**Six-legged walking robot for teaching**

**Who needs it and why**
- Robotics clubs and school workshops that teach leg motion and gaits.
- They need a complete walker, with drives, control board and battery. Students program it, steer it from a phone and repair it themselves.

**What it must do**
- Walk forwards at 40 mm/s or more, walk sideways, and turn on the spot.
- Lift its feet at least 10 mm in each step.
- Carry 0.1 kg, such as a sensor or small camera, screwed down on top.
- Walk for 10 minutes on one charge.

**Size and mass**
- Stands within a 350 mm square on a desk.
- At least 35 mm free under the body, standing and walking.
- At most 700 g ready to walk, without payload.

**Power and safety**
- Runs at 7.4 V from a two-cell lithium pack. The clubs' balance chargers take XT30 and JST XH plugs.
- The pack can be charged in place, and changed without tools.
- One stop, pressed from above, cuts every drive.
- A blocked leg must not go on pushing until something burns.

**Where it works**
- Indoors, dry, on desks, smooth floors and thin carpet.
- Long lessons with frequent starts, stops and blocked legs.

**Repair**
- A teacher can take off one leg, and replace any broken part, with hand tools.

**Volume and maker**
- 20 robots a year.
- The maker is a small 3D-printing workshop. It has no moulds or other dedicated tooling, and one person assembles each robot by hand.

---

**What the brief asks of one leg**

1. **Walk on three feet at a time.** Three feet carry while three step, so the body is always supported. The hard case is the side leg that stands alone on its side. With 0.6 kg of robot and 0.1 kg of payload, the weight is 6.9 N. The lone foot is 115 mm from the middle and the other two are 84 mm, so it carries 6.9 × 84 / 199 = 2.9 N.

2. **Three joints a leg: swing, lift and knee.** Two joints would save six servos, about 83 g. But a foot on the floor could then not move in and out under a level body, and sideways walking needs that.

3. **Turn the corner legs out by 45°.** Three parallel legs a side are simpler. At a 28 mm stride, though, the centre of mass would come within 23 mm of tipping. With the corner legs turned out it stays 45 mm inside the feet.

**Drives that can hold the body up**

4. **Step in to walk.** Standing, the feet are 54.6 mm outside the lift axes. On three feet that would ask 2.9 N × 54.6 mm = 0.16 N m of one lift servo. Before walking, the legs therefore step in to 30 mm by opposite pairs. At the end of a stride the lever is 31.6 mm, which gives 0.092 N m before the leg's own weight is taken off. While a pair steps in, the four wide feet briefly ask a little more: 1.72 N × 54.6 mm = 0.094 N m.

5. **Metal-gear micro servos, 0.3 N m stall at 5 V.** I take a third of stall, 0.1 N m, as the continuous rating.
   - A 9 g plastic-gear servo stalls near 0.18 N m, so by the same rule it holds only 0.06.
   - Eighteen standard servos of 40 g weigh 720 g, more than the whole robot may.
   - At the full 700 g the lift load would reach 0.107 N m, so I aim for 600 g.
   - The knee needs about 0.034 N m standing on four feet (1.7 N × 19.7 mm).
   - Swing at full stride turns 26° in 0.6 s, or 43°/s against 460 available.

**A joint that spares the servo's bearings**

6. **Hold every joint on both sides.** A link hung on the horn alone puts 2.9 N × 61 mm = 177 N mm on output bearings some 5 mm apart, about 35 N each. A 4 mm stainless pin opposite the shaft widens the base to 35 mm, and the load falls to 5 N. The pin turns in a reamed, greased 4.1 mm bore. At that load it needs no bush.

7. **Cross the swing and lift yokes in one flat ring.** The two axes are 31 mm apart. Each servo housing sweeps a 13 mm radius, which leaves 5 mm for a 4 mm ring. Four cheeks lap into the ring. The femur's leads pass through its 25 mm window.

8. **Clamp the servo between a tray and a bridge, with bare flanks.** A closed box would keep the heat in.
   - Two M2 × 30 screws a servo draw the halves together.
   - Dowels in the lugs take the torque: 0.3 N m / 27.6 mm = 11 N each. One seat is a slot, because lug spacing varies.
   - These halves are solid ABS, since a case may reach 65 °C and PLA softens near 60. The rest of the printed frame is PLA, except the feet.

**Leg lengths**

9. **Femur 42.6 mm.** Two servos lie end to end with 0.2 mm between their lugs. A shorter femur would make the lugs collide.

10. **Tibia 89 mm, built from flat pieces.** With the femur 35° up, this puts the lift axes 62 mm above the floor. The lowest screw head under the body clears the floor by 40 mm. A one-piece U, 32.6 mm wide inside, could not go over the horn and the pin, which measure 38.6 mm over their ends. Two sides on a truss web are each printed flat, so the layers run along the load. The foot is a separate tip of soft TPU, 85 Shore A, because hard plastic may slip on polished desks, where the robot has to walk. One screw holds it, with its thread in the PLA web.

**Body, battery and stop**

11. **Two plates hold each hip top and bottom.** Two screws go down into it and one crosses its root. With the top plate off, the root screw and three plugs free a leg.

12. **The pack slides in from the rear between two decks.** It is 70 × 35 × 10 mm, in a bay 11.6 mm high, so it may swell by 1.6 mm. A wall with two spring arms clicks in behind it. Both plugs come out at the rear, for charging in place.

13. **Payload on four posts.** They rise through the top plate and are screwed to hangers under it, so the load goes into the plate.

14. **One board.** It holds a radio module, two pulse chips and a 3 A, 5 V converter for each leg, which covers three servos stalled at 1 A. A current monitor shuts the drives down when a leg draws too much for a second. The rocker at the front of the top plate cuts every drive, and so does a broken switch lead.

15. **Leads.** Lift and knee leads are tied to the femur, then cross both hip axes in one 100 mm loop to a tie on the hip. No lead flexes at its servo.

**Making**
- All 83 frame pieces are filament printed. Twenty robots a year justify no mould.
- Plates, rings and truss pieces lie flat. The rear wall is printed on its side, so that its springs bend along the layers.
- Pin bores are reamed. The two in a femur are reamed in one jig.
- The frame is painted gold, with the fits masked. The feet are printed in gold TPU and left bare, since paint would spoil their grip.
- Servos, horns, pins, dowels, screws, switch and pack are bought. The four-layer board is made to order.

**Assembly**
1. Centre the servos. Press the pins into the trays from the pocket side.
2. Wax the lugs and set the dowels in slow epoxy. Close the bridges while it is wet, so that each lug places its own dowel.
3. Fit the horns, tibias and yokes.
4. Screw the board and decks to the bottom plate, then add the legs.
5. Thread, tie, crimp and plug the leads. Check every loop over its full travel.
6. Add the top plate, switch, pack and rear wall. Trim the servos.

**Check against the brief**

| Target | Verdict |
|---|---|
| 350 mm square | Met: 290 × 288 mm over tibias and feet |
| 35 mm under the body | Met: 40 mm under the lowest screw heads |
| 700 g | About 600 g by estimate; weigh the first one |
| 0.1 kg payload | 0.094 N m at most (0.1 sideways) against an assumed 0.1; servo heating to be tested |
| 40 mm/s forwards | 28 mm in 0.6 s = 47 mm/s; to be tested on carpet and on a polished desk |
| Sideways, turning | Possible; sideways strides stay near 16 mm to keep lift torque at 0.1 N m |
| Feet lift 10 mm | Met: 12 mm at mid-step |
| 10 minutes | 18 × 0.35 A × 5 V is about 4.5 A from the pack with losses; 0.9 Ah gives 12 minutes if emptied. Not shown: 10 minutes takes 0.75 Ah, 83% of the pack, before the cut-off at 3.2 V a cell. To be tested; if it falls short, the pack and its bay must grow |
| 7.4 V, clubs' chargers | Met: two cells, XT30 and JST XH |
| Pack change without tools | Met; the pull on the wall, about 18 N, to be tested |
| Stop from above | Met |
| Blocked leg | Shutdown when a leg draws over 1.4 A for a second (0.8 A standing); one stalled servo brings it to 1.7 A (1 A). To be tested |
| Long lessons | Wear of gears and leads is unknown; an endurance run with starts, stops and blocked legs must come before release |
| Programming, phone | The board has a radio module; the control program and phone link are still to be made and tried |
| Hand-tool repair | Met; a new servo lead needs crimping pliers, a new switch a soldering iron, and a new bridge epoxy. A new servo whose lug spacing differs needs a new bridge |

**Weak spots still open**
- There are no brakes, so the body sinks when power is cut. The clubs have yet to be asked whether that will do.
- The joint ranges can't all be used at once. Neighbouring legs can touch, and a folded knee can reach its own yoke. The control program must hold those limits.
- PLA parts next to warm housings need a long-walk test. Any that soften must be printed in ABS.
- The yokes suit a servo 31 mm high over the spline. Measure a sample before buying.
- The lead loops at the hips bend tightly with every step, so their wires may be the first thing to break. If they fail in the endurance run, the loops need a wider bend or a more flexible wire.
- The soft feet may catch on thin carpet. Before release, their grip and speed must be tested there and on a polished desk.

design.py (build123d, millimetres) builds the pieces and their assembly, and ends with product, the parts list, where each made piece names the folder of its shop programs. Its other words: bodies: what moves as one, the first standing still; joins: how the copies of a body hold; joints: a tree, each at 0 in the pose drawn; holds_by: the pair that keeps a setting, or hand, or load; order: each copy with the way it comes from, and how far; show: about six seconds of the product at work; yearly: how many are made in a year; spec: the ratings, loads, sizes and flows of such a product; drives: what moves each axis; tools: tool points with their payload; balances: it walks, flies, swims or balances; harnesses: wires and cables with their ends, holds and runs, cut to length. Part 1 of 2:

FILE: design.py
"""Six-legged walker: a printed frame round eighteen metal-gear micro servos."""
import math

from build123d import *


# ---- Axes and stance
CORNER_X, CORNER_Y, SIDE_Y = 72.5, 41, 54  # swing axes
COXA, FEMUR, TIBIA = 31, 42.6, 89
FEMUR_RISE, TIBIA_LEAN = 35, 13.5  # standing: above level, out of plumb
WALK_REACH, STRIDE, STEP_H = 30, 28, 12  # walking: the feet are drawn in to this far outside the lift axes
SWING_RANGE, LIFT_DOWN, LIFT_UP, KNEE_RANGE = 45, 45, 75, 60
KNEE_FOLD = FEMUR_RISE - TIBIA_LEAN  # from square to the femur
FOOT_R = 4.5
MID_Z = FOOT_R + (TIBIA - FOOT_R) * math.cos(math.radians(TIBIA_LEAN)) - FEMUR * math.sin(math.radians(FEMUR_RISE))
STAND_REACH = FEMUR * math.cos(math.radians(FEMUR_RISE)) + (TIBIA - FOOT_R) * math.sin(math.radians(TIBIA_LEAN))

# ---- Fits and fasteners
FIT, LEAD_IN, RELIEF_D = 0.1, 0.4, 1  # play a side in keys, chamfer, corner relief
M2, CLEAR_D, PILOT_D, HEAD_SEAT_D = 2, 2.2, 1.7, 4.2
NUT_AF, NUT_H = 4, 1.6  # ISO 4032 M2
PIN_D, PIN_L, PIN_Z, PUSH_OUT_D = 4, 6, -19, 2.4  # ISO 2338 pin
PIN_BORE_D, PIN_BORE_DEPTH, PIN_LEAD_IN, DRILL_POINT = 4.1, 2.75, 0.3, 118  # reamed and greased; its floor stays clear of the pin

# ---- Servo, 22.8 x 12 x 31 over the spline: z along the shaft from the middle of the joint, the long end of the case at -x
CASE_L, CASE_W, CASE_X = 22.8, 12, -5.3
CASE_BOTTOM, CASE_TOP, CASE_SEAMS = -13, 11.5, (-9.4, 6.2)
CASE_END = CASE_X + CASE_L / 2
LUG_L, LUG_PITCH, LUG_TOP, LUG_T = 31.8, 27.6, 8.5, 2
LUG_HOLES = (CASE_X - LUG_PITCH / 2, CASE_X + LUG_PITCH / 2)
COLLAR_D, COLLAR_TOP, GEAR_CAP_D, GEAR_CAP_X = 11.6, 15.4, 5.6, -6.6
SPLINE_D, SPLINE_ROOT_D, SPLINE_TEETH, SPLINE_TOP, OUTPUT_BOTTOM = 4.8, 4.4, 20, 18, 10
LEAD_Z = -7.5  # the lead leaves under the shaft
HUB_D, HUB_BOTTOM, HUB_RIM, HORN_TOP, HORN_T, HORN_TIP_R = 6.8, 15.8, 19.6, 19, 1.5, 1.8  # horn
SHORT_HORN, LONG_HORN, HORN_HOLE_D = 8.3, 14, 1.8  # to the outer holes
ARM_SCREW_D, ARM_SCREW_L, ARM_PILOT_D = 1.6, 4, 1.2  # two screws draw each horn against the floor of its pocket

# ---- Hip and femur halves, in the servo's frame
POCKET_PLAY = 0.15
LAND_L = 5  # lands in pocket and window bear on the case without play, so that neither half rocks or twists under its screws
DOWEL_D, DOWEL_L, DOWEL_HOLE_D = 2, 4, 2.1  # ISO 2338, bedded in epoxy: one in each lug takes the servo's torque, 11 N at stall
DOWEL_SLOT_L = 2.5  # the seat far from the shaft is a slot along the case; the bridge goes on with the epoxy wet, so that the lug places its dowel
HALF_L, HALF_W, HALF_CORNER_R = 32, 20.5, 4.5
HALF_NOSE = CASE_X + HALF_L / 2
CLAMP_Y, CLAMP_L = 8.2, 30
NUT_SEAT, SADDLE_L, SADDLE_H, SADDLE_LIP = 13.2, 7, 3.2, 1.5  # each nut's saddle has a lip that bears on the servo's top
NUT_RELIEF = 0.3  # the seat falls away outside the screw, so that the nut presses over the lip and twists the rail less
TRAY_BOTTOM, TRAY_TOP, TRAY_W, TRAY_TAIL = -16, -10, 15.4, -18.3
LOBE_L, CLAMP_SEAT = 10, -14.2  # the lobes are as deep as the tray on both sides of the clamp screws' heads
WALL_END = CASE_END + POCKET_PLAY - 1.5  # the pocket's walls stop short of the jaws
JAW_W, JAW_ROOT, JAW_ROOT_R, SLIT_W = 10, 5.3, 1.2, 1  # the slit ends in the pin's bore, clear of the clamp screws' line
LOCK_X, LOCK_Z = 8.5, -13
TIE_X, FEMUR_TIE_X, TIE_SLOT, TIE_BAR = -13.5, -20.5, (3, 1.3), 1.8  # eyes for 2.5 mm cable ties
CORE_D, LEAD_D, PAIR_D, LOOM_D = 1, 2, 3, 3.5  # one wire, the three of a servo, the six of a femur, the nine of a leg
TONGUE_W, TONGUE_END, ROOT_SCREW_X, TOP_SCREW_X = 6, -22.7, -20.5, -19
TOP_PAD = (4.6, 4.1, 1.6)  # deepens a top screw's thread and locates the top plate

# ---- Crossed yoke
YOKE_OUT, CHEEK_T = 20, 3.7
YOKE_IN = YOKE_OUT - CHEEK_T
CROSS_X, CROSS_T, CROSS_D, CROSS_WINDOW, CROSS_WINDOW_R = COXA / 2, 4, 42, 25, 3
CROSS_PAD_W, CROSS_PAD_H = 5, 0.5  # over the tip of each cheek's screw; the bridges' corners pass it by 0.7
CHEEK_W, CHEEK_NECK, CHEEK_TAIL, CHEEK_TIP_R, IDLE_NOSE, IDLE_NOSE_R = 14, 9, 20, 3, 5, 4.5

# ---- Tibia: x from the knee toward the foot, z along the knee axis
SHIN_R, SHIN_END, SHIN_END_W, WEB_T = 7.5, 57.5, 7.4, 4
SHIN_END_R = 1.5
TOP_BAR, FORK_PRONG, TENON = (20, 22.5), (26.5, 29), (52.3, 55.3)
SHIN_SCREW_X = (TOP_BAR[1] + FORK_PRONG[0]) / 2
SHIN_WINDOWS = [(28.5, 2.9, 39.7, 2.5), (42.5, 1.6, 49.5, 1.3)]  # from, half width, to, half width
KNEE_WINDOW_W, KNEE_GUSSET_X, IDLE_WINDOW_X, IDLE_SLOT_X, IDLE_SLOT = 8.2, 14.5, 9.7, 6, (6.4, 1.2)
STEM_W, WEB_END, WEB_END_W = 4.2, 82.5, 9
WEB_BAY = [(29, YOKE_OUT), (29, 13.5), (39.8, STEM_W / 2), (52, STEM_W / 2), (52, 12), (49.5, YOKE_IN), (TENON[0], YOKE_IN), (TENON[0], YOKE_OUT)]
FORK_Y = 11.8  # the shoulder outside it takes two diameters of thread
WEB_FORK = [(TOP_BAR[1], FORK_Y), (26.7, FORK_Y), (38, 0)]
WEB_WINDOWS = [[(54.7, STEM_W / 2), (54.7, 14), (57.5, 14), (62.7, 6), (62.7, STEM_W / 2)],
               [(65.3, STEM_W / 2), (65.3, 6.7), (61.2, 13.4), (76, 4.6), (76, STEM_W / 2)]]
FIN_TOP, FIN_FOOT, FIN_T, FOOT_SCREW_X = 76, 79, 4.4, 79.5

# ---- Body: z from the level of the lift axes; outlines are quarters
PLATE_T, PLATE_END, LOBE_END, LOBE_W, REBATE_W = 3, 66.3, -16.7, 21.4, 8.5
TOP_EDGE = [(15, 28), (36, 28), (45, 32.7)]
TOP_END_Y, TOP_OPENING = 14, [(55, 19.2), (61.5, 12.5)]
NOTCH_X, NOTCH_Y, NOTCH = (-45, 0, 45), 20.5, (4, 5)
BOTTOM_EDGE_Y, ROOT_END, ROOT_BLEND = 27, -16, [(47.5, 27), (PLATE_END, 18)]
ROOT_W = 14
BOTTOM_MIDDLE = [(7, 19), (22, 0)]
BOTTOM_END = [(31.5, 0), (46, 19), (54, 19), (61, 12)]
BOTTOM_SIDE = [(17, 21.3), (37, 21.3), (37, 14.5), (27, 3), (17, 14.5)]
DECK_T, LOWER_DECK_Z, DECK_END = 2, -8.8, 35
UPPER_DECK_Z = 4.8
DECK_EDGE = [(10, 10.7), (15, 15), (18.5, 22.5), (22.7, 22.5), (22.7, 11.5), (29.5, 18), (31, 22.5), (DECK_END, 22.5)]
DECK_WINDOWS, DECK_WINDOW_W = [(-15, 7), (0, 16), (15, 7)], 12  # middle, length
DECK_END_WINDOW = [(22, 5.5), (30.7, 12.5)]
DECK_EYE = [(14.5, 10.7), (18.5, 10.7), (18.5, 15.5)]
POST_Y, POST_W, POST_HOLE_X, POST_TOP, POST_HOLE_DEPTH = 17, 4.2, 48.7, 16.2, 6.5
POST_END, POST_HEEL_R = 52, 2
POST_SIDE = [(33, UPPER_DECK_Z), (POST_END, UPPER_DECK_Z), (POST_END, POST_TOP), (45.5, POST_TOP), (44, 11), (40.5, UPPER_DECK_Z + DECK_T), (33, UPPER_DECK_Z + DECK_T)]
HANGER_X, HANGER_Z, HANGER_T = 48, 7.3, 3.6  # each post is screwed to a hanger under the top plate
HANGER_SIDE = [(47, CASE_TOP), (45.5, 9.5), (45.5, UPPER_DECK_Z), (50.5, UPPER_DECK_Z), (52.4, CASE_TOP)]
HANGER_Y = POST_Y + POST_W / 2 + FIT + HANGER_T / 2
PILLAR_X, PILLAR_Y, PILLAR_D = 20.5, 20.3, 4.2  # the pillars that carry both decks
BAY_FLOOR = LOWER_DECK_Z + DECK_T
BAY_H = UPPER_DECK_Z - BAY_FLOOR
BATTERY, BATTERY_X = (70, 35, 10), 5  # 270 Wh a litre; it lies on the flat deck with 1.6 to swell by and 0.7 at each side
BATTERY_LEAD_Y, PULL_TAB = 11, (30, 8, 0.3)  # both leads and the tab are at its rear end, beside the wall
STOP_X, STOP_Y, STOP_T, STOP_W = BATTERY_X + BATTERY[0] / 2, 15.5, 3, 6  # battery stops, on two ears of the deck
STOP_LIP = 1  # a sloped lip on each stop holds the pack down by its front edge, which does not swell
PAD, PAD_SQUEEZE = (3, 12, 6), 1  # foam on the rear wall keeps the pack against its stops
WALL_X = BATTERY[0] / 2 - BATTERY_X + PAD[0] - PAD_SQUEEZE  # the rear wall's sizes run toward -x
WALL_W, WALL_T, WALL_LIP, HANDLE_T, HANDLE_WAIST_R = 12, 1.6, 1.2, 4.4, 7
SPRING_ROOT, SPRING_T = 48, 1.4  # the wall's two spring arms
BARB = [(31.3, 0), (32.8, 0.9), (33.1, 0.9), (34, 0)]

# ---- Main switch and stop: a 15 x 10.5 snap-in rocker, pressed from above, ahead of the payload
SWITCH_X, SWITCH_FRAME, SWITCH_PANEL_T, SWITCH_REBATE = 58.5, 2.4, 1.5, (16, 5)  # its frame in the top plate's opening
ROCKER_SWITCH_L = 15  # rim length, in front of the panel
ROCKER_SWITCH_W = 10.5  # rim width
ROCKER_SWITCH_RIM = 1.5  # rim thickness
ROCKER_SWITCH_CUT_L = 13.5  # cut-out length
ROCKER_SWITCH_CUT_W = 8.5  # cut-out width
ROCKER_SWITCH_PANEL_MIN = 0.8  # thinnest panel
ROCKER_SWITCH_PANEL_MAX = 2  # thickest panel
ROCKER_SWITCH_DEPTH = 10.5  # body depth behind the panel's front, without the tabs
ROCKER_SWITCH_TILT = 11  # tilt of the rocker to either side
ROCKER_SWITCH_TAB_W = 2.8  # width of the push-on tabs
ROCKER_SWITCH_TAB_L = 6  # length of the tabs
ROCKER_SWITCH_TABS = [[0, 0], [5, 0]]  # tabs' places, x and y

# ---- Main board, in the body's frame
BOARD_T, BOARD_CORNER_R, BOSS_H, BOSS_D = 1.6, 1, 1.2, 4.6
BOARD_Z = TRAY_BOTTOM + BOSS_H
BOARD_END = 66
BOARD_EDGE = [(17, 26.5), (17, 17), (46, 17), (48, 19), (62, 19), (BOARD_END, 15)]
BOARD_HOLES = [(-60, -16), (-60, 16), (-26.7, 0), (26.7, 0), (60, -16), (60, 16)]
BOARD_PEGS = [(-20.8, 6), (19.2, -8)]  # off the middle, so that the board goes in one way round
HEADER_Y, HEADER_PITCH, HEADER_ROOM, PIN_ROOM = 22, 3.6, (31, 7.2), 0.8  # nine servo headers a side, and the recess under their pins
REST_X, REST_Y, REST_D = 12.5, 16.5, 2.4  # under the board, beside the headers
INLET_Y, BALANCE_Y = -5.8, 7.5  # the battery's two sockets face out of the rear end
INLET_LUG_X, INLET_LUG_PITCH = -64.5, 11  # solder lugs of the XT30PW socket
SWITCH_SOCKET = (62.2, 8.5)  # JST PH

HIPS = [(-CORNER_X, -CORNER_Y, 225), (0, -SIDE_Y, 270), (CORNER_X, -CORNER_Y, 315), (CORNER_X, CORNER_Y, 45), (0, SIDE_Y, 90), (-CORNER_X, CORNER_Y, 135)]
HIP_PLACES = [Location((x, y, 0), (0, 0, turn)) for x, y, turn in HIPS]
CORNER_HIP, SIDE_HIP = HIP_PLACES[3], HIP_PLACES[4]
BOTH = (1, -1)
PILLARS = [(a * PILLAR_X, b * PILLAR_Y) for a in BOTH for b in BOTH]
LOCK_SIDES, ROOT_SIDES = (-1, -1, 1), (-1, -1, 1, -1, 1, 1)  # the side that each screw's head lies on
UPWARD = (Align.CENTER, Align.CENTER, Align.MIN)


def spot(place, x=0, y=0, z=0):
    """A point of a placed frame."""
    return tuple((place * Pos(x, y, z)).position)


def way(place, x=0, y=0, z=0):
    """A direction of a placed frame."""
    return tuple((place * Pos(x, y, z)).position - place.position)


def outline(points, mode=Mode.ADD):
    """A polygon in the open sketch, whichever way round its points run."""
    area = sum(a[0] * b[1] - a[1] * b[0] for a, b in zip(points, points[1:] + points[:1]))
    return Polygon(*(points if area > 0 else points[::-1]), align=None, mode=mode)


def flipped(points, x=1, y=1):
    return [(x * a, y * b) for a, b in points]


def from_half(half):
    return half + [(x, -y) for x, y in half[::-1] if y]


def from_quarter(quarter):
    return from_half(quarter) + flipped(from_half(quarter), -1, -1)


def taper(root_r, tip_r, reach, mode=Mode.ADD):
    """An arm in the open sketch: two circles and their tangents."""
    sine = (root_r - tip_r) / reach
    cosine = math.sqrt(1 - sine ** 2)
    Circle(root_r, mode=mode)
    outline(from_half([(root_r * sine, root_r * cosine), (reach + tip_r * sine, tip_r * cosine)]), mode)
    with Locations((reach, 0)):
        Circle(tip_r, mode=mode)


def mortise(x, y, length, width):
    """A square-cornered opening in the open sketch, with a relief at each corner."""
    with Locations((x, y)):
        Rectangle(length, width, mode=Mode.SUBTRACT)
        with GridLocations(length - RELIEF_D / 2, width - RELIEF_D / 2, 2, 2):
            Circle(RELIEF_D / 2, mode=Mode.SUBTRACT)


def cross_hole(x, z, d, y0, y1):
    """A hole along y in the open part."""
    with Locations((x, (y0 + y1) / 2, z)):
        Cylinder(d / 2, abs(y1 - y0), rotation=(90, 0, 0), mode=Mode.SUBTRACT)


def spline_sketch(z, play=0.0):
    with BuildSketch(Plane.XY.offset(z)) as sketch:
        radii = [(SPLINE_ROOT_D if k % 2 else SPLINE_D) / 2 + play for k in range(2 * SPLINE_TEETH)]
        outline([(r * math.cos(k * math.pi / SPLINE_TEETH), r * math.sin(k * math.pi / SPLINE_TEETH)) for k, r in enumerate(radii)])
    return sketch.sketch


def horn_sketch(z, reach, play=0.0):
    with BuildSketch(Plane.XY.offset(z)) as sketch:
        for side in BOTH:
            taper(HUB_D / 2 + play, HORN_TIP_R + play, side * reach)
    return sketch.sketch


def horn_seat(reach):
    """In a driven cheek: the horn's pocket, the bore for its hub and a hole over each arm."""
    extrude(horn_sketch(YOKE_IN, reach, FIT), HORN_TOP - YOKE_IN, mode=Mode.SUBTRACT)  # pocket
    with Locations((0, 0, YOKE_OUT)):
        Hole(HUB_D / 2 + FIT)
        with GridLocations(2 * reach, 0, 2, 1):
            Hole(HORN_HOLE_D / 2)


def pin_seat():
    """In an idle cheek: the bore that the pivot pin runs in, and a hole to push it out by."""
    r, floor = PIN_BORE_D / 2, -YOKE_IN - PIN_BORE_DEPTH
    point = r / math.tan(math.radians(DRILL_POINT / 2))
    with Locations((0, 0, -YOKE_IN)):
        CounterSinkHole(r, r + PIN_LEAD_IN, PIN_BORE_DEPTH, 90)
        Hole(PUSH_OUT_D / 2)
    with Locations((0, 0, floor - point)):
        Cone(0, r, point, align=UPWARD, mode=Mode.SUBTRACT)


# ---- Hip and femur

def lands(foot, mouth):
    """In the open part: a land on each flank of the case beside the clamp screws, with a lead-in at the mouth."""
    flank, wall = CASE_W / 2, CASE_W / 2 + POCKET_PLAY
    with BuildSketch(Plane.YZ.offset(CASE_X)) as section:
        for side in BOTH:
            outline(flipped([(wall, foot), (flank, foot), (flank, mouth + math.copysign(2 * POCKET_PLAY, foot - mouth)), (wall, mouth)], x=side))
    extrude(section.sketch, LAND_L / 2, both=True)


def servo_bridge():
    """The frame that lies on one servo's lugs, and is dowelled to both. Two saddles hold the nuts and lead their pull straight into the case."""
    with BuildPart() as bridge:
        with BuildSketch(Plane.XY.offset(LUG_TOP)) as plan:
            with Locations((CASE_X, 0)):
                Rectangle(HALF_L, HALF_W)
            fillet(plan.vertices().group_by(Axis.X)[-1], HALF_CORNER_R)
            mortise(CASE_X, 0, CASE_L + 2 * POCKET_PLAY, CASE_W + 2 * POCKET_PLAY)
        extrude(amount=CASE_TOP - LUG_TOP)
        with BuildSketch(Plane.XY.offset(CASE_TOP)):
            with Locations((CASE_X, 0)):
                Rectangle(SADDLE_L, HALF_W)
                Rectangle(SADDLE_L, CASE_W - 2 * SADDLE_LIP, mode=Mode.SUBTRACT)
        extrude(amount=SADDLE_H)
        chamfer(bridge.edges().group_by(Axis.Z)[-1].filter_by(Axis.Y), LEAD_IN)
        with Locations((0, 0, CASE_TOP)):
            Cylinder(COLLAR_D / 2 + 2 * POCKET_PLAY, SADDLE_H, align=UPWARD, mode=Mode.SUBTRACT)
        with BuildSketch(Plane.XY.offset(NUT_SEAT)):
            with Locations(*[Pos(CASE_X, side * CLAMP_Y) * Rot(0, 0, side * 90) for side in BOTH]):
                RegularPolygon(NUT_AF / 2 + FIT, 6, major_radius=False)
                Rectangle(NUT_AF, NUT_AF + 2 * FIT, align=(Align.MIN, Align.CENTER))
        extrude(amount=SADDLE_H, mode=Mode.SUBTRACT)
        with Locations(*[Pos(CASE_X, side * CLAMP_Y, NUT_SEAT) * Rot(0, 0, side * 90) for side in BOTH]):
            Box(NUT_AF, NUT_AF + 2 * FIT, NUT_RELIEF, align=(Align.MIN, Align.CENTER, Align.MAX), mode=Mode.SUBTRACT)
            Hole(CLEAR_D / 2)
        lands(CASE_TOP, LUG_TOP)
        far, near = LUG_HOLES
        with BuildSketch(Plane.XY.offset(LUG_TOP)):
            with Locations((far, 0)):
                SlotOverall(DOWEL_SLOT_L, DOWEL_HOLE_D)
        extrude(amount=DOWEL_L - LUG_T, mode=Mode.SUBTRACT)
        chamfer(bridge.edges(Select.LAST).group_by(Axis.Z)[0], PIN_LEAD_IN)
        with Locations(Pos(near, 0, LUG_TOP) * Rot(180, 0, 0)):
            CounterSinkHole(DOWEL_HOLE_D / 2, DOWEL_HOLE_D / 2 + PIN_LEAD_IN, DOWEL_L - LUG_T, 90)
    return bridge.part


def servo_tray(lobe_front):
    """The pocket that one servo stands in, with a lobe for each clamp screw and a slit clamp for the pivot pin under its shaft."""
    with BuildPart() as tray:
        with BuildSketch(Plane.XY.offset(TRAY_BOTTOM)) as plan:
            outline(from_half([(TRAY_TAIL, TRAY_W / 2), (WALL_END, TRAY_W / 2), (JAW_ROOT, TRAY_W / 2 - 1), (JAW_ROOT, JAW_W / 2), (HALF_NOSE, JAW_W / 2)]))
            fillet([v for v in plan.vertices() if math.dist((v.X, abs(v.Y)), (JAW_ROOT, JAW_W / 2)) < 0.01], JAW_ROOT_R)
            fillet(plan.vertices().group_by(Axis.X)[-1], 0.8)
            outline(from_half([(CASE_X - LOBE_L / 2, HALF_W / 2), (lobe_front, HALF_W / 2)]))
        extrude(amount=TRAY_TOP - TRAY_BOTTOM)
        with BuildSketch(Plane.XY.offset(TRAY_BOTTOM)):  # seats for the clamp screws' heads
            with Locations(*[(CASE_X, side * HALF_W / 2) for side in BOTH]):
                SlotCenterToCenter(HALF_W - 2 * CLAMP_Y, HEAD_SEAT_D, rotation=90)
        extrude(amount=CLAMP_SEAT - TRAY_BOTTOM, mode=Mode.SUBTRACT)
        with BuildSketch(Plane.XY.offset(CASE_BOTTOM)):
            with Locations((CASE_X, 0)):
                Rectangle(CASE_L + 2 * POCKET_PLAY, CASE_W + 2 * POCKET_PLAY)
            outline(from_half([(WALL_END, HALF_W / 2), (CASE_END + POCKET_PLAY, HALF_W / 2)]))
        extrude(amount=TRAY_TOP - CASE_BOTTOM, mode=Mode.SUBTRACT)
        rim = tray.edges().group_by(Axis.Z)[-1].filter_by_position(Axis.Y, -CASE_W / 2 - 0.2, CASE_W / 2 + 0.2)
        chamfer(rim.filter_by_position(Axis.X, TRAY_TAIL + 1, 0), LEAD_IN)
        lands(CASE_BOTTOM, TRAY_TOP - LEAD_IN)
        with Locations((0, 0, CASE_BOTTOM)):  # the pin goes in from the pocket, so that its bore bears right up to the cheek
            CounterSinkHole(PIN_D / 2, PIN_D / 2 + PIN_LEAD_IN, counter_sink_angle=90)
        with BuildSketch(Plane.XY.offset(TRAY_BOTTOM)):
            Rectangle(HALF_NOSE, SLIT_W, align=(Align.MIN, Align.CENTER))
        extrude(amount=TRAY_TOP - TRAY_BOTTOM, mode=Mode.SUBTRACT)
        cross_hole(LOCK_X, LOCK_Z, CLEAR_D, -JAW_W / 2, 0)
        cross_hole(LOCK_X, LOCK_Z, PILOT_D, 0, JAW_W / 2)
        with Locations(*[(CASE_X, side * CLAMP_Y, TRAY_TOP) for side in BOTH]):
            Hole(CLEAR_D / 2)
    return tray.part


def make_hip_top():
    with BuildPart() as top:
        add(servo_bridge())
        with Locations(*[(TOP_SCREW_X, side * CLAMP_Y, CASE_TOP) for side in BOTH]):
            Box(*TOP_PAD, align=UPWARD)
            Hole(PILOT_D / 2)
    return top.part


def make_hip_bottom():
    with BuildPart() as bottom:
        add(servo_tray(WALL_END))
        with BuildSketch(Plane.XY.offset(TRAY_BOTTOM)):  # eye for the tie round the leg's three leads
            with Locations((TIE_X, -TRAY_W / 2)):
                Rectangle(TIE_SLOT[0] + 2 * TIE_BAR, TIE_SLOT[1] + TIE_BAR, align=(Align.CENTER, Align.MAX))
                Rectangle(*TIE_SLOT, align=(Align.CENTER, Align.MAX), mode=Mode.SUBTRACT)
        extrude(amount=TRAY_TOP - TRAY_BOTTOM)
        with BuildSketch(Plane.XY.offset(TRAY_BOTTOM)) as tongue:  # between the lugs of the bottom plate
            outline(from_half([(TONGUE_END, TONGUE_W / 2), (TRAY_TAIL, TONGUE_W / 2)]))
            chamfer(tongue.vertices().group_by(Axis.X)[0], LEAD_IN)
        extrude(amount=TRAY_TOP - TRAY_BOTTOM)
        cross_hole(ROOT_SCREW_X, LOCK_Z, PILOT_D, -TONGUE_W / 2, TONGUE_W / 2)
    return bottom.part


def make_femur_top():
    with BuildPart() as top:
        add(servo_bridge())
        mirror(about=Plane.YZ.offset(-FEMUR / 2))
    return top.part


def make_femur_bottom():
    with BuildPart() as bottom:
        add(servo_tray(CASE_X + LOBE_L / 2))
        mirror(about=Plane.YZ.offset(-FEMUR / 2))
        with Locations((-FEMUR / 2, 0, TRAY_BOTTOM)):
            Box(FEMUR + 2 * TRAY_TAIL, TRAY_W, CASE_BOTTOM - TRAY_BOTTOM, align=UPWARD)
        with Locations((-FEMUR / 2, (TIE_BAR - TRAY_W) / 2, CASE_BOTTOM + TIE_SLOT[1])):  # bridge for the tie round both servos' leads
            Box(FEMUR + 2 * TRAY_TAIL, TIE_BAR, TRAY_TOP - CASE_BOTTOM - TIE_SLOT[1], align=UPWARD)
    return bottom.part


# ---- Crossed yoke

def make_cross_piece():
    with BuildPart() as cross:
        with BuildSketch(Plane.XY.offset(-CROSS_T / 2)):
            Circle(CROSS_D / 2)
            Rectangle(2 * YOKE_OUT, 2 * YOKE_OUT, mode=Mode.INTERSECT)
            RectangleRounded(CROSS_WINDOW, CROSS_WINDOW, CROSS_WINDOW_R, mode=Mode.SUBTRACT)
            with PolarLocations(CROSS_WINDOW / 2, 4):
                SlotOverall(CROSS_PAD_W, 2 * CROSS_PAD_H, rotation=90)
            for side in BOTH:
                mortise(side * YOKE_OUT, 0, 2 * CHEEK_T, CHEEK_NECK + 2 * FIT)
                mortise(0, side * YOKE_OUT, CHEEK_NECK + 2 * FIT, 2 * CHEEK_T)
        extrude(amount=CROSS_T)
        mouth = math.hypot(YOKE_OUT, CHEEK_NECK / 2 + FIT)
        chamfer([edge for edge in cross.edges().filter_by(Axis.Z) if abs(edge.center().length - mouth) < 0.01], LEAD_IN)
        for turn in ((90, 0, 0), (0, 90, 0)):
            Cylinder(PILOT_D / 2, CROSS_D, rotation=turn, mode=Mode.SUBTRACT)
    return cross.part


def cheek_tail(start):
    """In the open sketch: a cheek's shank, notched on both edges for the cross piece."""
    outline(from_half([(start, CHEEK_W / 2), (CHEEK_TAIL, CHEEK_W / 2)]))
    for side in BOTH:
        mortise(CROSS_X, side * CHEEK_W / 2, CROSS_T + 2 * FIT, CHEEK_W - CHEEK_NECK)


def make_driven_cheek():
    with BuildPart() as cheek:
        with BuildSketch(Plane.XY.offset(YOKE_IN)) as plan:
            outline(from_half([(-SHORT_HORN - CHEEK_TIP_R, 2.2), (0, CHEEK_W / 2)]))
            fillet(plan.vertices().group_by(Axis.X)[0], CHEEK_TIP_R)
            cheek_tail(0)
            fillet(plan.vertices().filter_by_position(Axis.X, -0.1, 0.1), CHEEK_W / 2)
        extrude(amount=CHEEK_T)
        horn_seat(SHORT_HORN)
        with Locations((CROSS_X, 0, YOKE_OUT)):
            Hole(CLEAR_D / 2)
    return cheek.part


def make_idle_cheek():
    with BuildPart() as cheek:
        with BuildSketch(Plane.XY.offset(-YOKE_OUT)) as plan:
            cheek_tail(-IDLE_NOSE)
            fillet(plan.vertices().group_by(Axis.X)[0], IDLE_NOSE_R)
        extrude(amount=CHEEK_T)
        pin_seat()
        with Locations((CROSS_X, 0, -YOKE_IN)):
            Hole(CLEAR_D / 2)
    return cheek.part


# ---- Tibia

def shin(window_x):
    """In the open sketch: a tibia side below the knee, with its windows and the mortises for the web."""
    outline(from_half([(0, SHIN_R), (SHIN_END, SHIN_END_W / 2)]))
    fillet(vertices().group_by(Axis.X)[-1], SHIN_END_R)
    # The knee window narrows to the web's top bar, so that its rails bear a knock from the side
    outline(from_half([(window_x, KNEE_WINDOW_W / 2), (KNEE_GUSSET_X, KNEE_WINDOW_W / 2 - 0.3), *[(x + FIT, WEB_T / 2 + FIT) for x in TOP_BAR]]), Mode.SUBTRACT)
    for x0, w0, x1, w1 in SHIN_WINDOWS:
        outline(from_half([(x0, w0), (x1, w1)]), Mode.SUBTRACT)
    for x0, x1 in (FORK_PRONG, TENON):
        mortise((x0 + x1) / 2, 0, x1 - x0 + 2 * FIT, WEB_T + 2 * FIT)


def make_tibia_driven_side():
    with BuildPart() as side:
        with BuildSketch(Plane.XY.offset(YOKE_IN)):
            taper(SHIN_R, CHEEK_TIP_R, -LONG_HORN)
            shin(LONG_HORN)
            with Locations((LONG_HORN, 0)):
                Circle(CHEEK_TIP_R)
        extrude(amount=CHEEK_T)
        horn_seat(LONG_HORN)
        with Locations((SHIN_SCREW_X, 0, YOKE_OUT)):
            Hole(CLEAR_D / 2)
    return side.part


def make_tibia_idle_side():
    with BuildPart() as side:
        with BuildSketch(Plane.XY.offset(-YOKE_OUT)):
            Circle(SHIN_R)
            shin(IDLE_WINDOW_X)
            with Locations((IDLE_SLOT_X, 0)):
                SlotOverall(*IDLE_SLOT, rotation=90, mode=Mode.SUBTRACT)
        extrude(amount=CHEEK_T)
        pin_seat()
        with Locations((SHIN_SCREW_X, 0, -YOKE_IN)):
            Hole(CLEAR_D / 2)
    return side.part


def make_tibia_web():
    """Lies flat: y along the knee axis, +z away from the body."""
    with BuildPart() as web:
        with BuildSketch() as plan:
            fork = [(TOP_BAR[0], YOKE_OUT), (TOP_BAR[1], YOKE_OUT), (TOP_BAR[1], YOKE_IN), (FORK_PRONG[0], YOKE_IN), (FORK_PRONG[0], YOKE_OUT)]
            heel = [(TENON[1], YOKE_OUT), (TENON[1], YOKE_IN), (SHIN_END + FIT, YOKE_IN), (SHIN_END + FIT, YOKE_OUT - 1), (SHIN_END + 1, YOKE_OUT - 1)]
            outline(from_half(fork + WEB_BAY + heel + [(WEB_END, WEB_END_W / 2)]))
            chamfer([v for v in plan.vertices() if abs(v.Y) > YOKE_OUT - 0.01], LEAD_IN)
            outline(from_half(WEB_FORK), Mode.SUBTRACT)
            for window in WEB_WINDOWS:
                for side in BOTH:
                    outline(flipped(window, y=side), Mode.SUBTRACT)
            with Locations((FOOT_SCREW_X, 0)):
                Circle(PILOT_D / 2, mode=Mode.SUBTRACT)
        extrude(amount=WEB_T / 2, both=True)
        cross_hole(SHIN_SCREW_X, 0, PILOT_D, -YOKE_IN, YOKE_IN)
        with Locations(Rot(0, 90 - KNEE_RANGE, 0) * Pos(TOP_BAR[0], (LUG_TOP + CASE_TOP) / 2, 0)):  # clears the femur top when the knee is folded
            Box(FEMUR / 2, CASE_TOP - LUG_TOP + 1, HALF_W + 0.6, mode=Mode.SUBTRACT)
    return web.part


def make_foot_tip():
    """Stands on its ball: z up the tibia, y through the web."""
    top, shoulder = TIBIA - FIN_TOP, TIBIA - FIN_FOOT
    with BuildPart() as foot:
        with BuildSketch(Plane.XZ):
            with BuildLine():
                Polyline((FOOT_R, FOOT_R), (FOOT_R, top), (0, top), (0, 0))
                RadiusArc((0, 0), (FOOT_R, FOOT_R), -FOOT_R)
            make_face()
        revolve(axis=Axis.Z)
        with BuildSketch(Plane.XZ):
            for side in BOTH:
                outline(flipped([(FIN_T / 2, top), (FIN_T / 2, shoulder), (FIN_T / 2 + 3, shoulder - 3.5), (FIN_T / 2 + 3, top)], x=side))
        extrude(amount=FOOT_R, both=True, mode=Mode.SUBTRACT)
        with BuildSketch(Plane.YZ):
            half = [(WEB_T / 2 + FIT, TIBIA - WEB_END), (WEB_T / 2 + FIT, top - LEAD_IN), (WEB_T / 2 + FIT + LEAD_IN, top)]
            outline(half + flipped(half[::-1], x=-1))
        extrude(amount=FOOT_R + 1, both=True, mode=Mode.SUBTRACT)
        cross_hole(0, TIBIA - FOOT_SCREW_X, PILOT_D, -FOOT_R - 1, 0)
        cross_hole(0, TIBIA - FOOT_SCREW_X, CLEAR_D, 0, FOOT_R + 1)
        with Locations((0, FOOT_R - 0.6, TIBIA - FOOT_SCREW_X - HEAD_SEAT_D / 2)):  # flat under the screw's head
            Box(2 * FOOT_R, 1, top, align=(Align.CENTER, Align.MIN, Align.MIN), mode=Mode.SUBTRACT)
    return foot.part


# ---- Body

def make_top_plate():
    ears = [spot(SIDE_HIP, LOBE_END, -LOBE_W / 2)[:2], *[spot(CORNER_HIP, LOBE_END, side * LOBE_W / 2)[:2] for side in BOTH]]
    with BuildPart() as plate:
        with BuildSketch() as plan:
            outline(from_quarter([ears[0], *TOP_EDGE, *ears[1:], (PLATE_END, TOP_END_Y)]))
            outline(from_quarter(TOP_OPENING), Mode.SUBTRACT)
            fillet(plan.vertices(), 2.5)
            with Locations(*[(x, side * NOTCH_Y) for x in NOTCH_X for side in BOTH]):
                Rectangle(*NOTCH, mode=Mode.SUBTRACT)
            with Locations(Pos(SWITCH_X, 0) * Rot(0, 0, 90)):
                RectangleRounded(ROCKER_SWITCH_CUT_L + 2 * SWITCH_FRAME, ROCKER_SWITCH_CUT_W + 2 * SWITCH_FRAME, SWITCH_FRAME)
                Rectangle(ROCKER_SWITCH_CUT_L + 2 * FIT, ROCKER_SWITCH_CUT_W + 2 * FIT, mode=Mode.SUBTRACT)
        extrude(amount=PLATE_T)
        with Locations(Pos(SWITCH_X, 0) * Rot(0, 0, 90)):
            Box(*SWITCH_REBATE, PLATE_T - SWITCH_PANEL_T, align=UPWARD, mode=Mode.SUBTRACT)
        with BuildSketch(*[Plane(hip * Rot(90, 0, 0)) for hip in HIP_PLACES]):  # a ramp down to each hip servo
            outline([(LOBE_END, 0.4), (LOBE_END, PLATE_T), (LOBE_END - 3.5, PLATE_T)])
        extrude(amount=CASE_W / 2, both=True, mode=Mode.SUBTRACT)
        with Locations(*[hip * Pos(TOP_SCREW_X, side * (CASE_W + REBATE_W) / 2) for hip in HIP_PLACES for side in BOTH]):  # rebates for the hips' pads
            Box(TOP_PAD[0] + 4 * FIT, REBATE_W, TOP_PAD[2], align=UPWARD, mode=Mode.SUBTRACT)
        with Locations(*[spot(hip, TOP_SCREW_X, side * CLAMP_Y, PLATE_T) for hip in HIP_PLACES for side in BOTH]):
            Hole(CLEAR_D / 2)
        with BuildSketch(*[Plane.XZ.offset(side * HANGER_Y) for side in BOTH]):
            for end in BOTH:
                outline([(end * x, z - CASE_TOP) for x, z in HANGER_SIDE])
        extrude(amount=HANGER_T / 2, both=True)
        with GridLocations(2 * HANGER_X, 2 * HANGER_Y, 2, 2):
            cross_hole(0, HANGER_Z - CASE_TOP, CLEAR_D, -HANGER_T / 2, HANGER_T / 2)
    return plate.part


def make_bottom_plate():
    """Its upper face is z = 0."""
    edge = [spot(SIDE_HIP, ROOT_END, -ROOT_W / 2)[:2], (ROOT_W / 2, BOTTOM_EDGE_Y), ROOT_BLEND[0],
            *[spot(CORNER_HIP, x, side * ROOT_W / 2)[:2] for x, side in ((TONGUE_END, 1), (ROOT_END, 1), (ROOT_END, -1))], ROOT_BLEND[1]]
    with BuildPart() as plate:
        with BuildSketch() as plan:
            outline(from_quarter(edge))
            fillet([v for v in plan.vertices() if abs(abs(v.Y) - BOTTOM_EDGE_Y) < 0.01], 4)
            outline(from_quarter(BOTTOM_MIDDLE), Mode.SUBTRACT)
            for end in BOTH:
                outline(from_half(flipped(BOTTOM_END, x=end)), Mode.SUBTRACT)
                for side in BOTH:
                    outline(flipped(BOTTOM_SIDE, end, side), Mode.SUBTRACT)
            with Locations(*[(x, side * NOTCH_Y) for x in NOTCH_X for side in BOTH]):
                Rectangle(*NOTCH, mode=Mode.SUBTRACT)
            with Locations(*PILLARS):
                RectangleRounded(PILLAR_D + 4, PILLAR_D + 1, 2)  # pillar feet
        extrude(amount=-PLATE_T)
        # Two lugs for the tongue of each hip: the root screw passes the first, and cuts its thread in the tongue and the second
        lug_w, lug_l = (ROOT_W - TONGUE_W) / 2 - FIT, TRAY_TAIL - FIT - TONGUE_END
        with Locations(*[hip * Pos(TONGUE_END + lug_l / 2, side * (ROOT_W - lug_w) / 2) for hip in HIP_PLACES for side in BOTH]):
            Box(lug_l, lug_w, TRAY_TOP - TRAY_BOTTOM, align=UPWARD)
        chamfer(plate.edges().group_by(Axis.Z)[-1], LEAD_IN)
        for hip, side in zip(HIP_PLACES, ROOT_SIDES):
            with Locations(hip):
                cross_hole(ROOT_SCREW_X, LOCK_Z - TRAY_BOTTOM, CLEAR_D, 0, side * ROOT_W / 2)
                cross_hole(ROOT_SCREW_X, LOCK_Z - TRAY_BOTTOM, PILOT_D, 0, -side * ROOT_W / 2)
        # Pillars; bosses, pegs and rests for the board, and room for its pins
        for places, d, height in ((PILLARS, PILLAR_D, LOWER_DECK_Z - TRAY_BOTTOM), (BOARD_HOLES, BOSS_D, BOSS_H)):
            with Locations(*[(x, y, -PLATE_T) for x, y in places]):
                Cylinder(d / 2, PLATE_T + height, align=UPWARD)
                Cylinder(PILOT_D / 2, PLATE_T + height, align=UPWARD, mode=Mode.SUBTRACT)
        with Locations(*BOARD_PEGS):
            Cylinder(BOSS_D / 2, BOSS_H, align=UPWARD)
            Cylinder(M2 / 2, BOSS_H + BOARD_T, align=UPWARD)
            with Locations((0, 0, BOSS_H + BOARD_T)):
                Cone(M2 / 2, M2 / 2 - LEAD_IN, 2 * LEAD_IN, align=UPWARD)
        with GridLocations(2 * REST_X, 2 * REST_Y, 2, 2):
            Cylinder(REST_D / 2, BOSS_H, align=UPWARD)
        with GridLocations(0, 2 * HEADER_Y, 1, 2):
            Box(*HEADER_ROOM, 2 * PIN_ROOM, mode=Mode.SUBTRACT)
        with Locations(*[(INLET_LUG_X, INLET_Y + side * INLET_LUG_PITCH / 2) for side in BOTH]):
            Box(4, 3, 2 * PIN_ROOM, mode=Mode.SUBTRACT)
        with Locations(SWITCH_SOCKET):
            Box(4, 5, 2 * PIN_ROOM, mode=Mode.SUBTRACT)
    return plate.part


def deck_sketch(z):
    with BuildSketch(Plane.XY.offset(z)) as plan:
        outline(from_quarter(DECK_EDGE))
        for x, length in DECK_WINDOWS:
            with Locations((x, 0)):
                Rectangle(length, DECK_WINDOW_W, mode=Mode.SUBTRACT)
        for end in BOTH:
            outline(from_half(flipped(DECK_END_WINDOW, x=end)), Mode.SUBTRACT)
            for side in BOTH:
                outline(flipped(DECK_EYE, end, side), Mode.SUBTRACT)
    return plan.sketch


def barb_groove(side):
    """The section of the groove that a barb of the rear wall clicks into: 1 in the bay's roof, -1 in its floor"""
    with BuildSketch(Plane.XZ.shift_origin((0, 0, BAY_FLOOR + BAY_H / 2))) as section:
        outline(flipped([(x, BAY_H / 2 + z) for x, z in BARB], -1, side))
    return section.sketch


def make_centre_piece():
    """The roof of the battery bay; its four posts hang on the top plate, rise through it and take a payload."""
    with BuildPart() as centre:
        extrude(deck_sketch(UPPER_DECK_Z), DECK_T)
        with BuildSketch(*[Plane.XZ.offset(side * POST_Y) for side in BOTH]):
            for end in BOTH:
                outline(flipped(POST_SIDE, x=end))
        extrude(amount=POST_W / 2, both=True)
        across = centre.edges().group_by(Axis.Z)[0].filter_by(Axis.Y).group_by(Axis.X)
        fillet(across[0] + across[-1], POST_HEEL_R)
        with Locations((0, 0, POST_TOP)):
            with GridLocations(2 * POST_HOLE_X, 2 * POST_Y, 2, 2):
                CounterSinkHole(PILOT_D / 2, PILOT_D / 2 + LEAD_IN, POST_HOLE_DEPTH, 90)
        for end in BOTH:
            cross_hole(end * HANGER_X, HANGER_Z, PILOT_D, -HANGER_Y, HANGER_Y)
        with Locations(*PILLARS):
            Hole(CLEAR_D / 2)
        extrude(barb_groove(1), WALL_W / 2 + 2 * FIT, both=True, mode=Mode.SUBTRACT)
    return centre.part


def make_battery_deck():
    with BuildPart() as deck:
        extrude(deck_sketch(LOWER_DECK_Z), DECK_T)
        with Locations(*[(x, y, BAY_FLOOR) for x, y in PILLARS]):
            Cylinder(PILLAR_D / 2, UPPER_DECK_Z - BAY_FLOOR, align=UPWARD)
            Hole(CLEAR_D / 2)
        with BuildSketch(*[Plane.XZ.offset(side * STOP_Y) for side in BOTH]):
            end, edge, top = STOP_X + STOP_T, BAY_FLOOR + BATTERY[2], UPPER_DECK_Z - FIT
            lip = [(STOP_X - STOP_LIP, top), (STOP_X - STOP_LIP, edge + STOP_LIP), (STOP_X, edge)]
            outline([(DECK_END, LOWER_DECK_Z), (end, LOWER_DECK_Z), (end, top), *lip, (STOP_X, BAY_FLOOR), (DECK_END, BAY_FLOOR)])
        extrude(amount=STOP_W / 2, both=True)
        chamfer(deck.edges().group_by(Axis.X)[0].sort_by(Axis.Z)[-1], LEAD_IN)
        extrude(barb_groove(-1), WALL_W / 2 + 2 * FIT, both=True, mode=Mode.SUBTRACT)
    return deck.part


def make_rear_wall():
    """Shuts the battery bay: two spring arms click between the decks, and the handle reaches to the end of the body. z = 0 is the middle of the bay."""
    top, tip, stem = BAY_H / 2 - FIT, BARB[0][0], HANDLE_T / 2
    lip = DECK_END + FIT
    plate = [(WALL_X, PAD[2] / 2), (WALL_X + WALL_T, PAD[2] / 2), (WALL_X + WALL_T, stem)]
    arm = [(SPRING_ROOT, stem), (SPRING_ROOT, top - SPRING_T), (tip, top - SPRING_T), *[(x, top + z) for x, z in BARB],
           (lip, top), (lip, top + WALL_LIP), (lip + WALL_LIP, top + WALL_LIP), (lip + 2 * WALL_LIP, top), (SPRING_ROOT + 2, top)]
    with BuildPart() as wall:
        with BuildSketch(Plane.XZ) as section:
            outline(flipped(from_half([*plate, *arm, (SPRING_ROOT + 5, stem), (PLATE_END, stem)]), x=-1))
            fillet([v for v in section.vertices() if abs(v.X + SPRING_ROOT) < 0.01 or abs(v.X + PLATE_END) < 0.01], 0.6)
        extrude(amount=WALL_W / 2, both=True)
        with Locations(*[(HANDLE_WAIST_R - PLATE_END - 1, side * (WALL_W / 2 + HANDLE_WAIST_R - 1.5)) for side in BOTH]):  # hollows for finger and thumb
            Cylinder(HANDLE_WAIST_R, BAY_H, mode=Mode.SUBTRACT)
    return wall.part


def make_main_board():
    with BuildPart() as board:
        with BuildSketch() as plan:
            outline(from_quarter(BOARD_EDGE))
            fillet(plan.vertices(), BOARD_CORNER_R)
            with Locations(*BOARD_HOLES, *BOARD_PEGS):
                Circle(CLEAR_D / 2, mode=Mode.SUBTRACT)
        extrude(amount=BOARD_T)
    return board.part


# ---- Bought parts

def make_servo_case():
    with BuildPart() as case:
        with BuildSketch(Plane.XY.offset(CASE_BOTTOM)):
            with Locations((CASE_X, 0)):
                RectangleRounded(CASE_L, CASE_W, 0.5)
        extrude(amount=CASE_TOP - CASE_BOTTOM)
        with BuildSketch(*[Plane.XY.offset(z) for z in CASE_SEAMS]):
            with Locations((CASE_X, 0)):
                Rectangle(CASE_L + 1, CASE_W + 1)
                Rectangle(CASE_L - 0.4, CASE_W - 0.4, mode=Mode.SUBTRACT)
        extrude(amount=0.2, mode=Mode.SUBTRACT)
        with BuildSketch(Plane.XY.offset(LUG_TOP)):
            with Locations((CASE_X, 0)):
                RectangleRounded(LUG_L, CASE_W, 0.5)
                with GridLocations(LUG_PITCH, 0, 2, 1):
                    Circle(M2 / 2, mode=Mode.SUBTRACT)
        extrude(amount=-LUG_T)
        with BuildSketch(Plane.XY.offset(CASE_TOP)):
            Circle(COLLAR_D / 2)
            with Locations((GEAR_CAP_X, 0)):
                Circle(GEAR_CAP_D / 2)
        extrude(amount=COLLAR_TOP - CASE_TOP)
        with Locations((0, 0, COLLAR_TOP)):
            Hole(SPLINE_D / 2 + 0.05, COLLAR_TOP - OUTPUT_BOTTOM)
    return case.part


def make_servo_output():
    with BuildPart() as output:
        with Locations((0, 0, OUTPUT_BOTTOM)):
            Cylinder(SPLINE_D / 2, COLLAR_TOP - OUTPUT_BOTTOM, align=UPWARD)
        extrude(spline_sketch(COLLAR_TOP, -0.01), SPLINE_TOP - COLLAR_TOP)
        with Locations((0, 0, SPLINE_TOP)):
            Hole(M2 / 2, SPLINE_TOP - OUTPUT_BOTTOM - 1)
    return output.part


def horn(reach):
    with BuildPart() as part:
        extrude(horn_sketch(HORN_TOP - HORN_T, reach), HORN_T)
        with Locations((0, 0, HUB_BOTTOM)):
            Cylinder(HUB_D / 2, HUB_RIM - HUB_BOTTOM, align=UPWARD)
        extrude(spline_sketch(HUB_BOTTOM), SPLINE_TOP - HUB_BOTTOM, mode=Mode.SUBTRACT)
        with Locations((0, 0, HUB_RIM)):
            CounterBoreHole(CLEAR_D / 2, SPLINE_D / 2, HUB_RIM - HORN_TOP)
            with GridLocations(2 * reach, 0, 2, 1):
                Hole(ARM_PILOT_D / 2)
    return part.part


def make_short_horn():
    return horn(SHORT_HORN)


def make_long_horn():
    return horn(LONG_HORN)


def make_pin(d, length):
    with BuildPart() as pin:
        Cylinder(d / 2, length, align=UPWARD)
        chamfer(pin.edges().filter_by(GeomType.CIRCLE), d / 10)
    return pin.part

def make_screw(length, tapping=False, d=M2):
    """A pan head screw with a cross recess; its sizes go with its diameter."""
    head_r, head_h, tip_r, tip_l = (d * share for share in ((0.95, 0.83, 0.1, 0.8) if tapping else (1, 0.8, 0.375, 0.12)))
    with BuildPart() as screw:
        with BuildSketch(Plane.XZ) as section:
            outline([(0, -length), (tip_r, -length), (d / 2, tip_l - length), (d / 2, 0), (head_r, 0), (head_r, head_h), (0, head_h)])
            fillet(section.vertices().group_by(Axis.Y)[-1].sort_by(Axis.X)[-1], 0.35 * d)
        revolve(axis=Axis.Z)
        with Locations((0, 0, head_h)):
            for turn in (0, 90):
                Box(d, d / 4, 0.9 * d, rotation=(0, 0, turn), mode=Mode.SUBTRACT)
    return screw.part


def make_nut():
    with BuildPart() as nut:
        with BuildSketch():
            RegularPolygon(NUT_AF / 2, 6, major_radius=False)
            Circle(M2 / 2, mode=Mode.SUBTRACT)
        extrude(amount=NUT_H)
    return nut.part


def make_battery():
    with BuildPart() as battery:
        Box(*BATTERY, align=UPWARD)
        fillet(battery.edges().filter_by(Axis.X), 2)
        with Locations((-BATTERY[0] / 2, BATTERY_LEAD_Y - 0.5, BATTERY[2])):
            Box(*PULL_TAB, align=(Align.MAX, Align.CENTER, Align.MAX))
    return battery.part


def make_battery_pad():
    with BuildPart() as pad:
        Box(*PAD, align=(Align.MIN, Align.CENTER, Align.CENTER))
    return pad.part


def make_rocker_switch_housing():
    with BuildPart() as housing:
        with Locations((0, 0, ROCKER_SWITCH_RIM / 2)):
            Box(ROCKER_SWITCH_L, ROCKER_SWITCH_W, ROCKER_SWITCH_RIM)
        fillet(housing.edges().filter_by(Axis.Z), 1)
        chamfer(housing.faces().sort_by(Axis.Z)[-1].edges(), 0.5)
        with Locations((0, 0, -ROCKER_SWITCH_DEPTH / 2)):
            Box(ROCKER_SWITCH_CUT_L - 0.3, ROCKER_SWITCH_CUT_W - 0.3, ROCKER_SWITCH_DEPTH)
        with BuildSketch(Plane.XZ):  # snap wedges at both ends; their slopes take every panel thickness
            end = ROCKER_SWITCH_CUT_L / 2 - 0.2
            Polygon((end, -ROCKER_SWITCH_PANEL_MIN), (end + 0.75, -ROCKER_SWITCH_PANEL_MAX - 0.4), (end, -ROCKER_SWITCH_DEPTH * 0.65), align=None)
            mirror(about=Plane.YZ)
        extrude(amount=ROCKER_SWITCH_CUT_W * 0.22, both=True)
        with Locations((0, 0, -2.5 - ROCKER_SWITCH_L / 10)):  # well for the rocker
            Box(ROCKER_SWITCH_CUT_L - 2.3, ROCKER_SWITCH_CUT_W - 1.7, ROCKER_SWITCH_L, align=(Align.CENTER, Align.CENTER, Align.MIN), mode=Mode.SUBTRACT)
        with Locations(Location((0, 0, ROCKER_SWITCH_RIM / 2), (90, 0, 0))):
            Cylinder(0.65, ROCKER_SWITCH_CUT_W - 0.8, mode=Mode.SUBTRACT)  # the rocker's pivots snap in here
        with Locations(*[(x, y, -ROCKER_SWITCH_DEPTH - ROCKER_SWITCH_TAB_L / 2) for x, y in ROCKER_SWITCH_TABS]):
            Box(0.8, ROCKER_SWITCH_TAB_W, ROCKER_SWITCH_TAB_L)
        with Locations(*[Location((x, y, -ROCKER_SWITCH_DEPTH - ROCKER_SWITCH_TAB_L * 0.6), (0, 90, 0)) for x, y in ROCKER_SWITCH_TABS]):
            Cylinder(ROCKER_SWITCH_TAB_W / 7, 2, mode=Mode.SUBTRACT)
    return housing.part


def make_rocker_switch_rocker():
    r, slope = ROCKER_SWITCH_CUT_L / 2 - 1.3, math.tan(math.radians(ROCKER_SWITCH_TILT))
    top = ROCKER_SWITCH_RIM / 2 + 0.3  # height of the V's bottom above the pivot
    with BuildPart() as level:
        with BuildSketch(Plane.XZ):
            Circle(r)
            Polygon((0, top), (r, top + r * slope), (r, -2), (-r, -2), (-r, top + r * slope), align=None, mode=Mode.INTERSECT)
        extrude(amount=ROCKER_SWITCH_CUT_W / 2 - 1, both=True)
        with Locations(Location((0, 0, 0), (90, 0, 0))):
            Cylinder(0.6, ROCKER_SWITCH_CUT_W - 0.9)
        with BuildSketch(Plane(Location((0.55 * r, 0, top + 0.55 * r * slope), (0, -ROCKER_SWITCH_TILT, 0)))):
            Rectangle(r * 0.4, 0.6)  # I: on
        extrude(amount=-0.2, mode=Mode.SUBTRACT)
        with BuildSketch(Plane(Location((-0.55 * r, 0, top + 0.55 * r * slope), (0, ROCKER_SWITCH_TILT, 0)))):
            Circle(r * 0.2)  # O: off
            Circle(r * 0.2 - 0.5, mode=Mode.SUBTRACT)
        extrude(amount=-0.2, mode=Mode.SUBTRACT)
    with BuildPart() as rocker:
        with Locations(Location((0, 0, ROCKER_SWITCH_RIM / 2), (0, -ROCKER_SWITCH_TILT, 0))):
            add(level.part)
    return rocker.part


# ---- Places. All six legs are alike; the frames below lie in a leg's own.
BODY = Pos(0, 0, MID_Z)
LEGS = [BODY * hip for hip in HIP_PLACES]
AT_SWITCH = BODY * Pos(SWITCH_X, 0, CASE_TOP + PLATE_T) * Rot(0, 0, -90)
AT_ROCKER = AT_SWITCH * Pos(0, 0, ROCKER_SWITCH_RIM / 2)
AT_HIP = Location()
AT_LIFT = Plane((COXA, 0, 0), x_dir=(-1, 0, 0), z_dir=(0, 1, 0)).location
AT_FEMUR = AT_LIFT * Rot(0, 0, -FEMUR_RISE)
AT_KNEE = AT_FEMUR * Pos(-FEMUR, 0, 0) * Rot(0, 0, 180)
AT_TIBIA = AT_KNEE * Rot(0, 0, 90 + KNEE_FOLD)
AT_FOOT = AT_TIBIA * Pos(TIBIA, 0, 0) * Rot(0, -90, 0)
SERVOS, YOKES = [AT_HIP, AT_FEMUR, AT_KNEE], [AT_HIP, AT_LIFT]
OUTPUTS = [*YOKES, AT_TIBIA]
OVER = Rot(180, 0, 0)
LUG_DOWELS = [at * Pos(x, 0, LUG_TOP - LUG_T) for at in SERVOS for x in LUG_HOLES]
CLAMP_SCREWS = [at * Pos(CASE_X, side * CLAMP_Y, CLAMP_SEAT) * OVER for at in SERVOS for side in BOTH]
CLAMP_NUTS = [at * Pos(CASE_X, side * CLAMP_Y, NUT_SEAT) * Rot(0, 0, 90) for at in SERVOS for side in BOTH]
LOCK_SCREWS = [at * Pos(LOCK_X, side * JAW_W / 2, LOCK_Z) * Rot(-side * 90, 0, 0) for at, side in zip(SERVOS, LOCK_SIDES)]
ARM_SCREWS = [at * Pos(side * reach, 0, YOKE_OUT) for at, reach in zip(OUTPUTS, (SHORT_HORN, SHORT_HORN, LONG_HORN)) for side in BOTH]
CHEEK_SCREWS = [at * turn * Pos(CROSS_X, 0, YOKE_OUT) for at in YOKES for turn in (Location(), OVER)]
TIBIA_SCREWS = [*[AT_TIBIA * turn * Pos(SHIN_SCREW_X, 0, YOKE_OUT) for turn in (Location(), OVER)],
                AT_TIBIA * Pos(FOOT_SCREW_X, FOOT_R - 0.6, 0) * Rot(-90, 0, 0)]
ROOT_SCREWS = [leg * Pos(ROOT_SCREW_X, side * ROOT_W / 2, LOCK_Z) * Rot(-side * 90, 0, 0) for leg, side in zip(LEGS, ROOT_SIDES)]
POST_SCREWS = [BODY * Pos(end * HANGER_X, side * (HANGER_Y + HANGER_T / 2), HANGER_Z) * Rot(-side * 90, 0, 0) for end in BOTH for side in BOTH]


def on_legs(places, piece, shift=Location()):
    return [leg * place * shift * piece for leg in LEGS for place in places]


if __name__ == "__main__":
    tapping = {length: make_screw(length, tapping=True) for length in (6, 8, 10, 14, 20)}
    assembly = Compound(children=[
        BODY * Pos(0, 0, TRAY_BOTTOM) * make_bottom_plate(),  # Bottom plate-1
        BODY * Pos(0, 0, CASE_TOP) * make_top_plate(),  # Top plate-1
        BODY * make_centre_piece(),  # Centre piece-1
        BODY * make_battery_deck(),  # Battery deck-1
        BODY * Pos(0, 0, BAY_FLOOR + BAY_H / 2) * make_rear_wall(),  # Rear wall-1
        BODY * Pos(-WALL_X, 0, BAY_FLOOR + BAY_H / 2) * make_battery_pad(),  # Battery pad-1
        BODY * Pos(BATTERY_X, 0, BAY_FLOOR) * make_battery(),  # Battery-1
        AT_SWITCH * make_rocker_switch_housing(),  # Switch housing-1
        AT_ROCKER * Rot(0, 2 * ROCKER_SWITCH_TILT, 0) * Pos(0, 0, -ROCKER_SWITCH_RIM / 2) * make_rocker_switch_rocker(),  # Switch rocker-1
        BODY * Pos(0, 0, BOARD_Z) * make_main_board(),  # Main board-1
        *on_legs([AT_HIP], make_hip_top()),  # Hip top
        *on_legs([AT_HIP], make_hip_bottom()),  # Hip bottom
        *on_legs([Pos(CROSS_X, 0, 0) * Rot(0, 90, 0)], make_cross_piece()),  # Cross piece
        *on_legs(YOKES, make_driven_cheek()),  # Driven cheek
        *on_legs(YOKES, make_idle_cheek()),  # Idle cheek
        *on_legs([AT_FEMUR], make_femur_top()),  # Femur top
        *on_legs([AT_FEMUR], make_femur_bottom()),  # Femur bottom
        *on_legs([AT_TIBIA], make_tibia_driven_side()),  # Tibia driven side
        *on_legs([AT_TIBIA], make_tibia_idle_side()),  # Tibia idle side
        *on_legs([AT_TIBIA * Rot(90, 0, 0)], make_tibia_web()),  # Tibia web
        *on_legs([AT_FOOT], make_foot_tip()),  # Foot tip
        *on_legs(SERVOS, make_servo_case()),  # Servo case
        *on_legs(OUTPUTS, make_servo_output()),  # Servo output
        *on_legs(YOKES, make_short_horn()),  # Short horn
        *on_legs([AT_TIBIA], make_long_horn()),  # Long horn
        *on_legs(SERVOS, make_pin(PIN_D, PIN_L), Pos(0, 0, PIN_Z)),  # Pivot pin
        *on_legs(LUG_DOWELS, make_pin(DOWEL_D, DOWEL_L)),  # Lug dowel
        *on_legs(OUTPUTS, make_screw(6), Pos(0, 0, HORN_TOP)),  # Horn screw
        *on_legs(ARM_SCREWS, make_screw(ARM_SCREW_L, tapping=True, d=ARM_SCREW_D)),  # Arm screw
        *on_legs(CLAMP_SCREWS, make_screw(CLAMP_L)),  # Clamp screw
        *on_legs(CLAMP_NUTS, make_nut()),  # Clamp nut
        *on_legs(LOCK_SCREWS, tapping[10]),  # Pin lock screw
        *on_legs(CHEEK_SCREWS, tapping[8]),  # Cheek screw
        *on_legs(TIBIA_SCREWS, tapping[8]),  # Tibia screw
        *on_legs([Pos(TOP_SCREW_X, side * CLAMP_Y, CASE_TOP + PLATE_T) for side in BOTH], tapping[6]),  # Top screw
        *[place * tapping[14] for place in ROOT_SCREWS],  # Root screw
        *[BODY * Pos(x, y, UPPER_DECK_Z + DECK_T) * tapping[20] for x, y in PILLARS],  # Deck screw
        *[BODY * Pos(x, y, BOARD_Z + BOARD_T) * tapping[6] for x, y in BOARD_HOLES],  # Board screw
        *[place * tapping[8] for place in POST_SCREWS],  # Post screw
    ])

# ---- The product
PER_LEG = {"Driven cheek": 2, "Idle cheek": 2, "Servo case": 3, "Servo output": 3, "Short horn": 2, "Pivot pin": 3, "Horn screw": 3,
           "Arm screw": 6, "Lug dowel": 6, "Clamp screw": 6, "Clamp nut": 6, "Pin lock screw": 3, "Cheek screw": 4, "Tibia screw": 3}
AXES = ("swing", "lift", "knee")
NUMBERS = range(1, len(LEGS) + 1)
UP = [0, 0, 1]


def of(n, piece, *which):
    """The names of leg n's copies of a piece: all, or those counted from 0."""
    count = PER_LEG.get(piece, 1)
    return [f"{piece}-{(n - 1) * count + k + 1}" for k in which or range(count)]


def leg_bodies(n):
    return {
        f"yoke {n}": of(n, "Cross piece") + of(n, "Driven cheek") + of(n, "Idle cheek") + of(n, "Cheek screw") + of(n, "Short horn")
        + of(n, "Servo output", 0, 1) + of(n, "Horn screw", 0, 1) + of(n, "Arm screw", 0, 1, 2, 3),
        f"femur {n}": of(n, "Femur bottom") + of(n, "Femur top") + of(n, "Servo case", 1, 2) + of(n, "Pivot pin", 1, 2)
        + of(n, "Pin lock screw", 1, 2) + of(n, "Lug dowel", 2, 3, 4, 5) + of(n, "Clamp screw", 2, 3, 4, 5) + of(n, "Clamp nut", 2, 3, 4, 5),
        f"tibia {n}": of(n, "Tibia web") + of(n, "Tibia driven side") + of(n, "Tibia idle side") + of(n, "Foot tip") + of(n, "Tibia screw")
        + of(n, "Long horn") + of(n, "Servo output", 2) + of(n, "Horn screw", 2) + of(n, "Arm screw", 4, 5)}
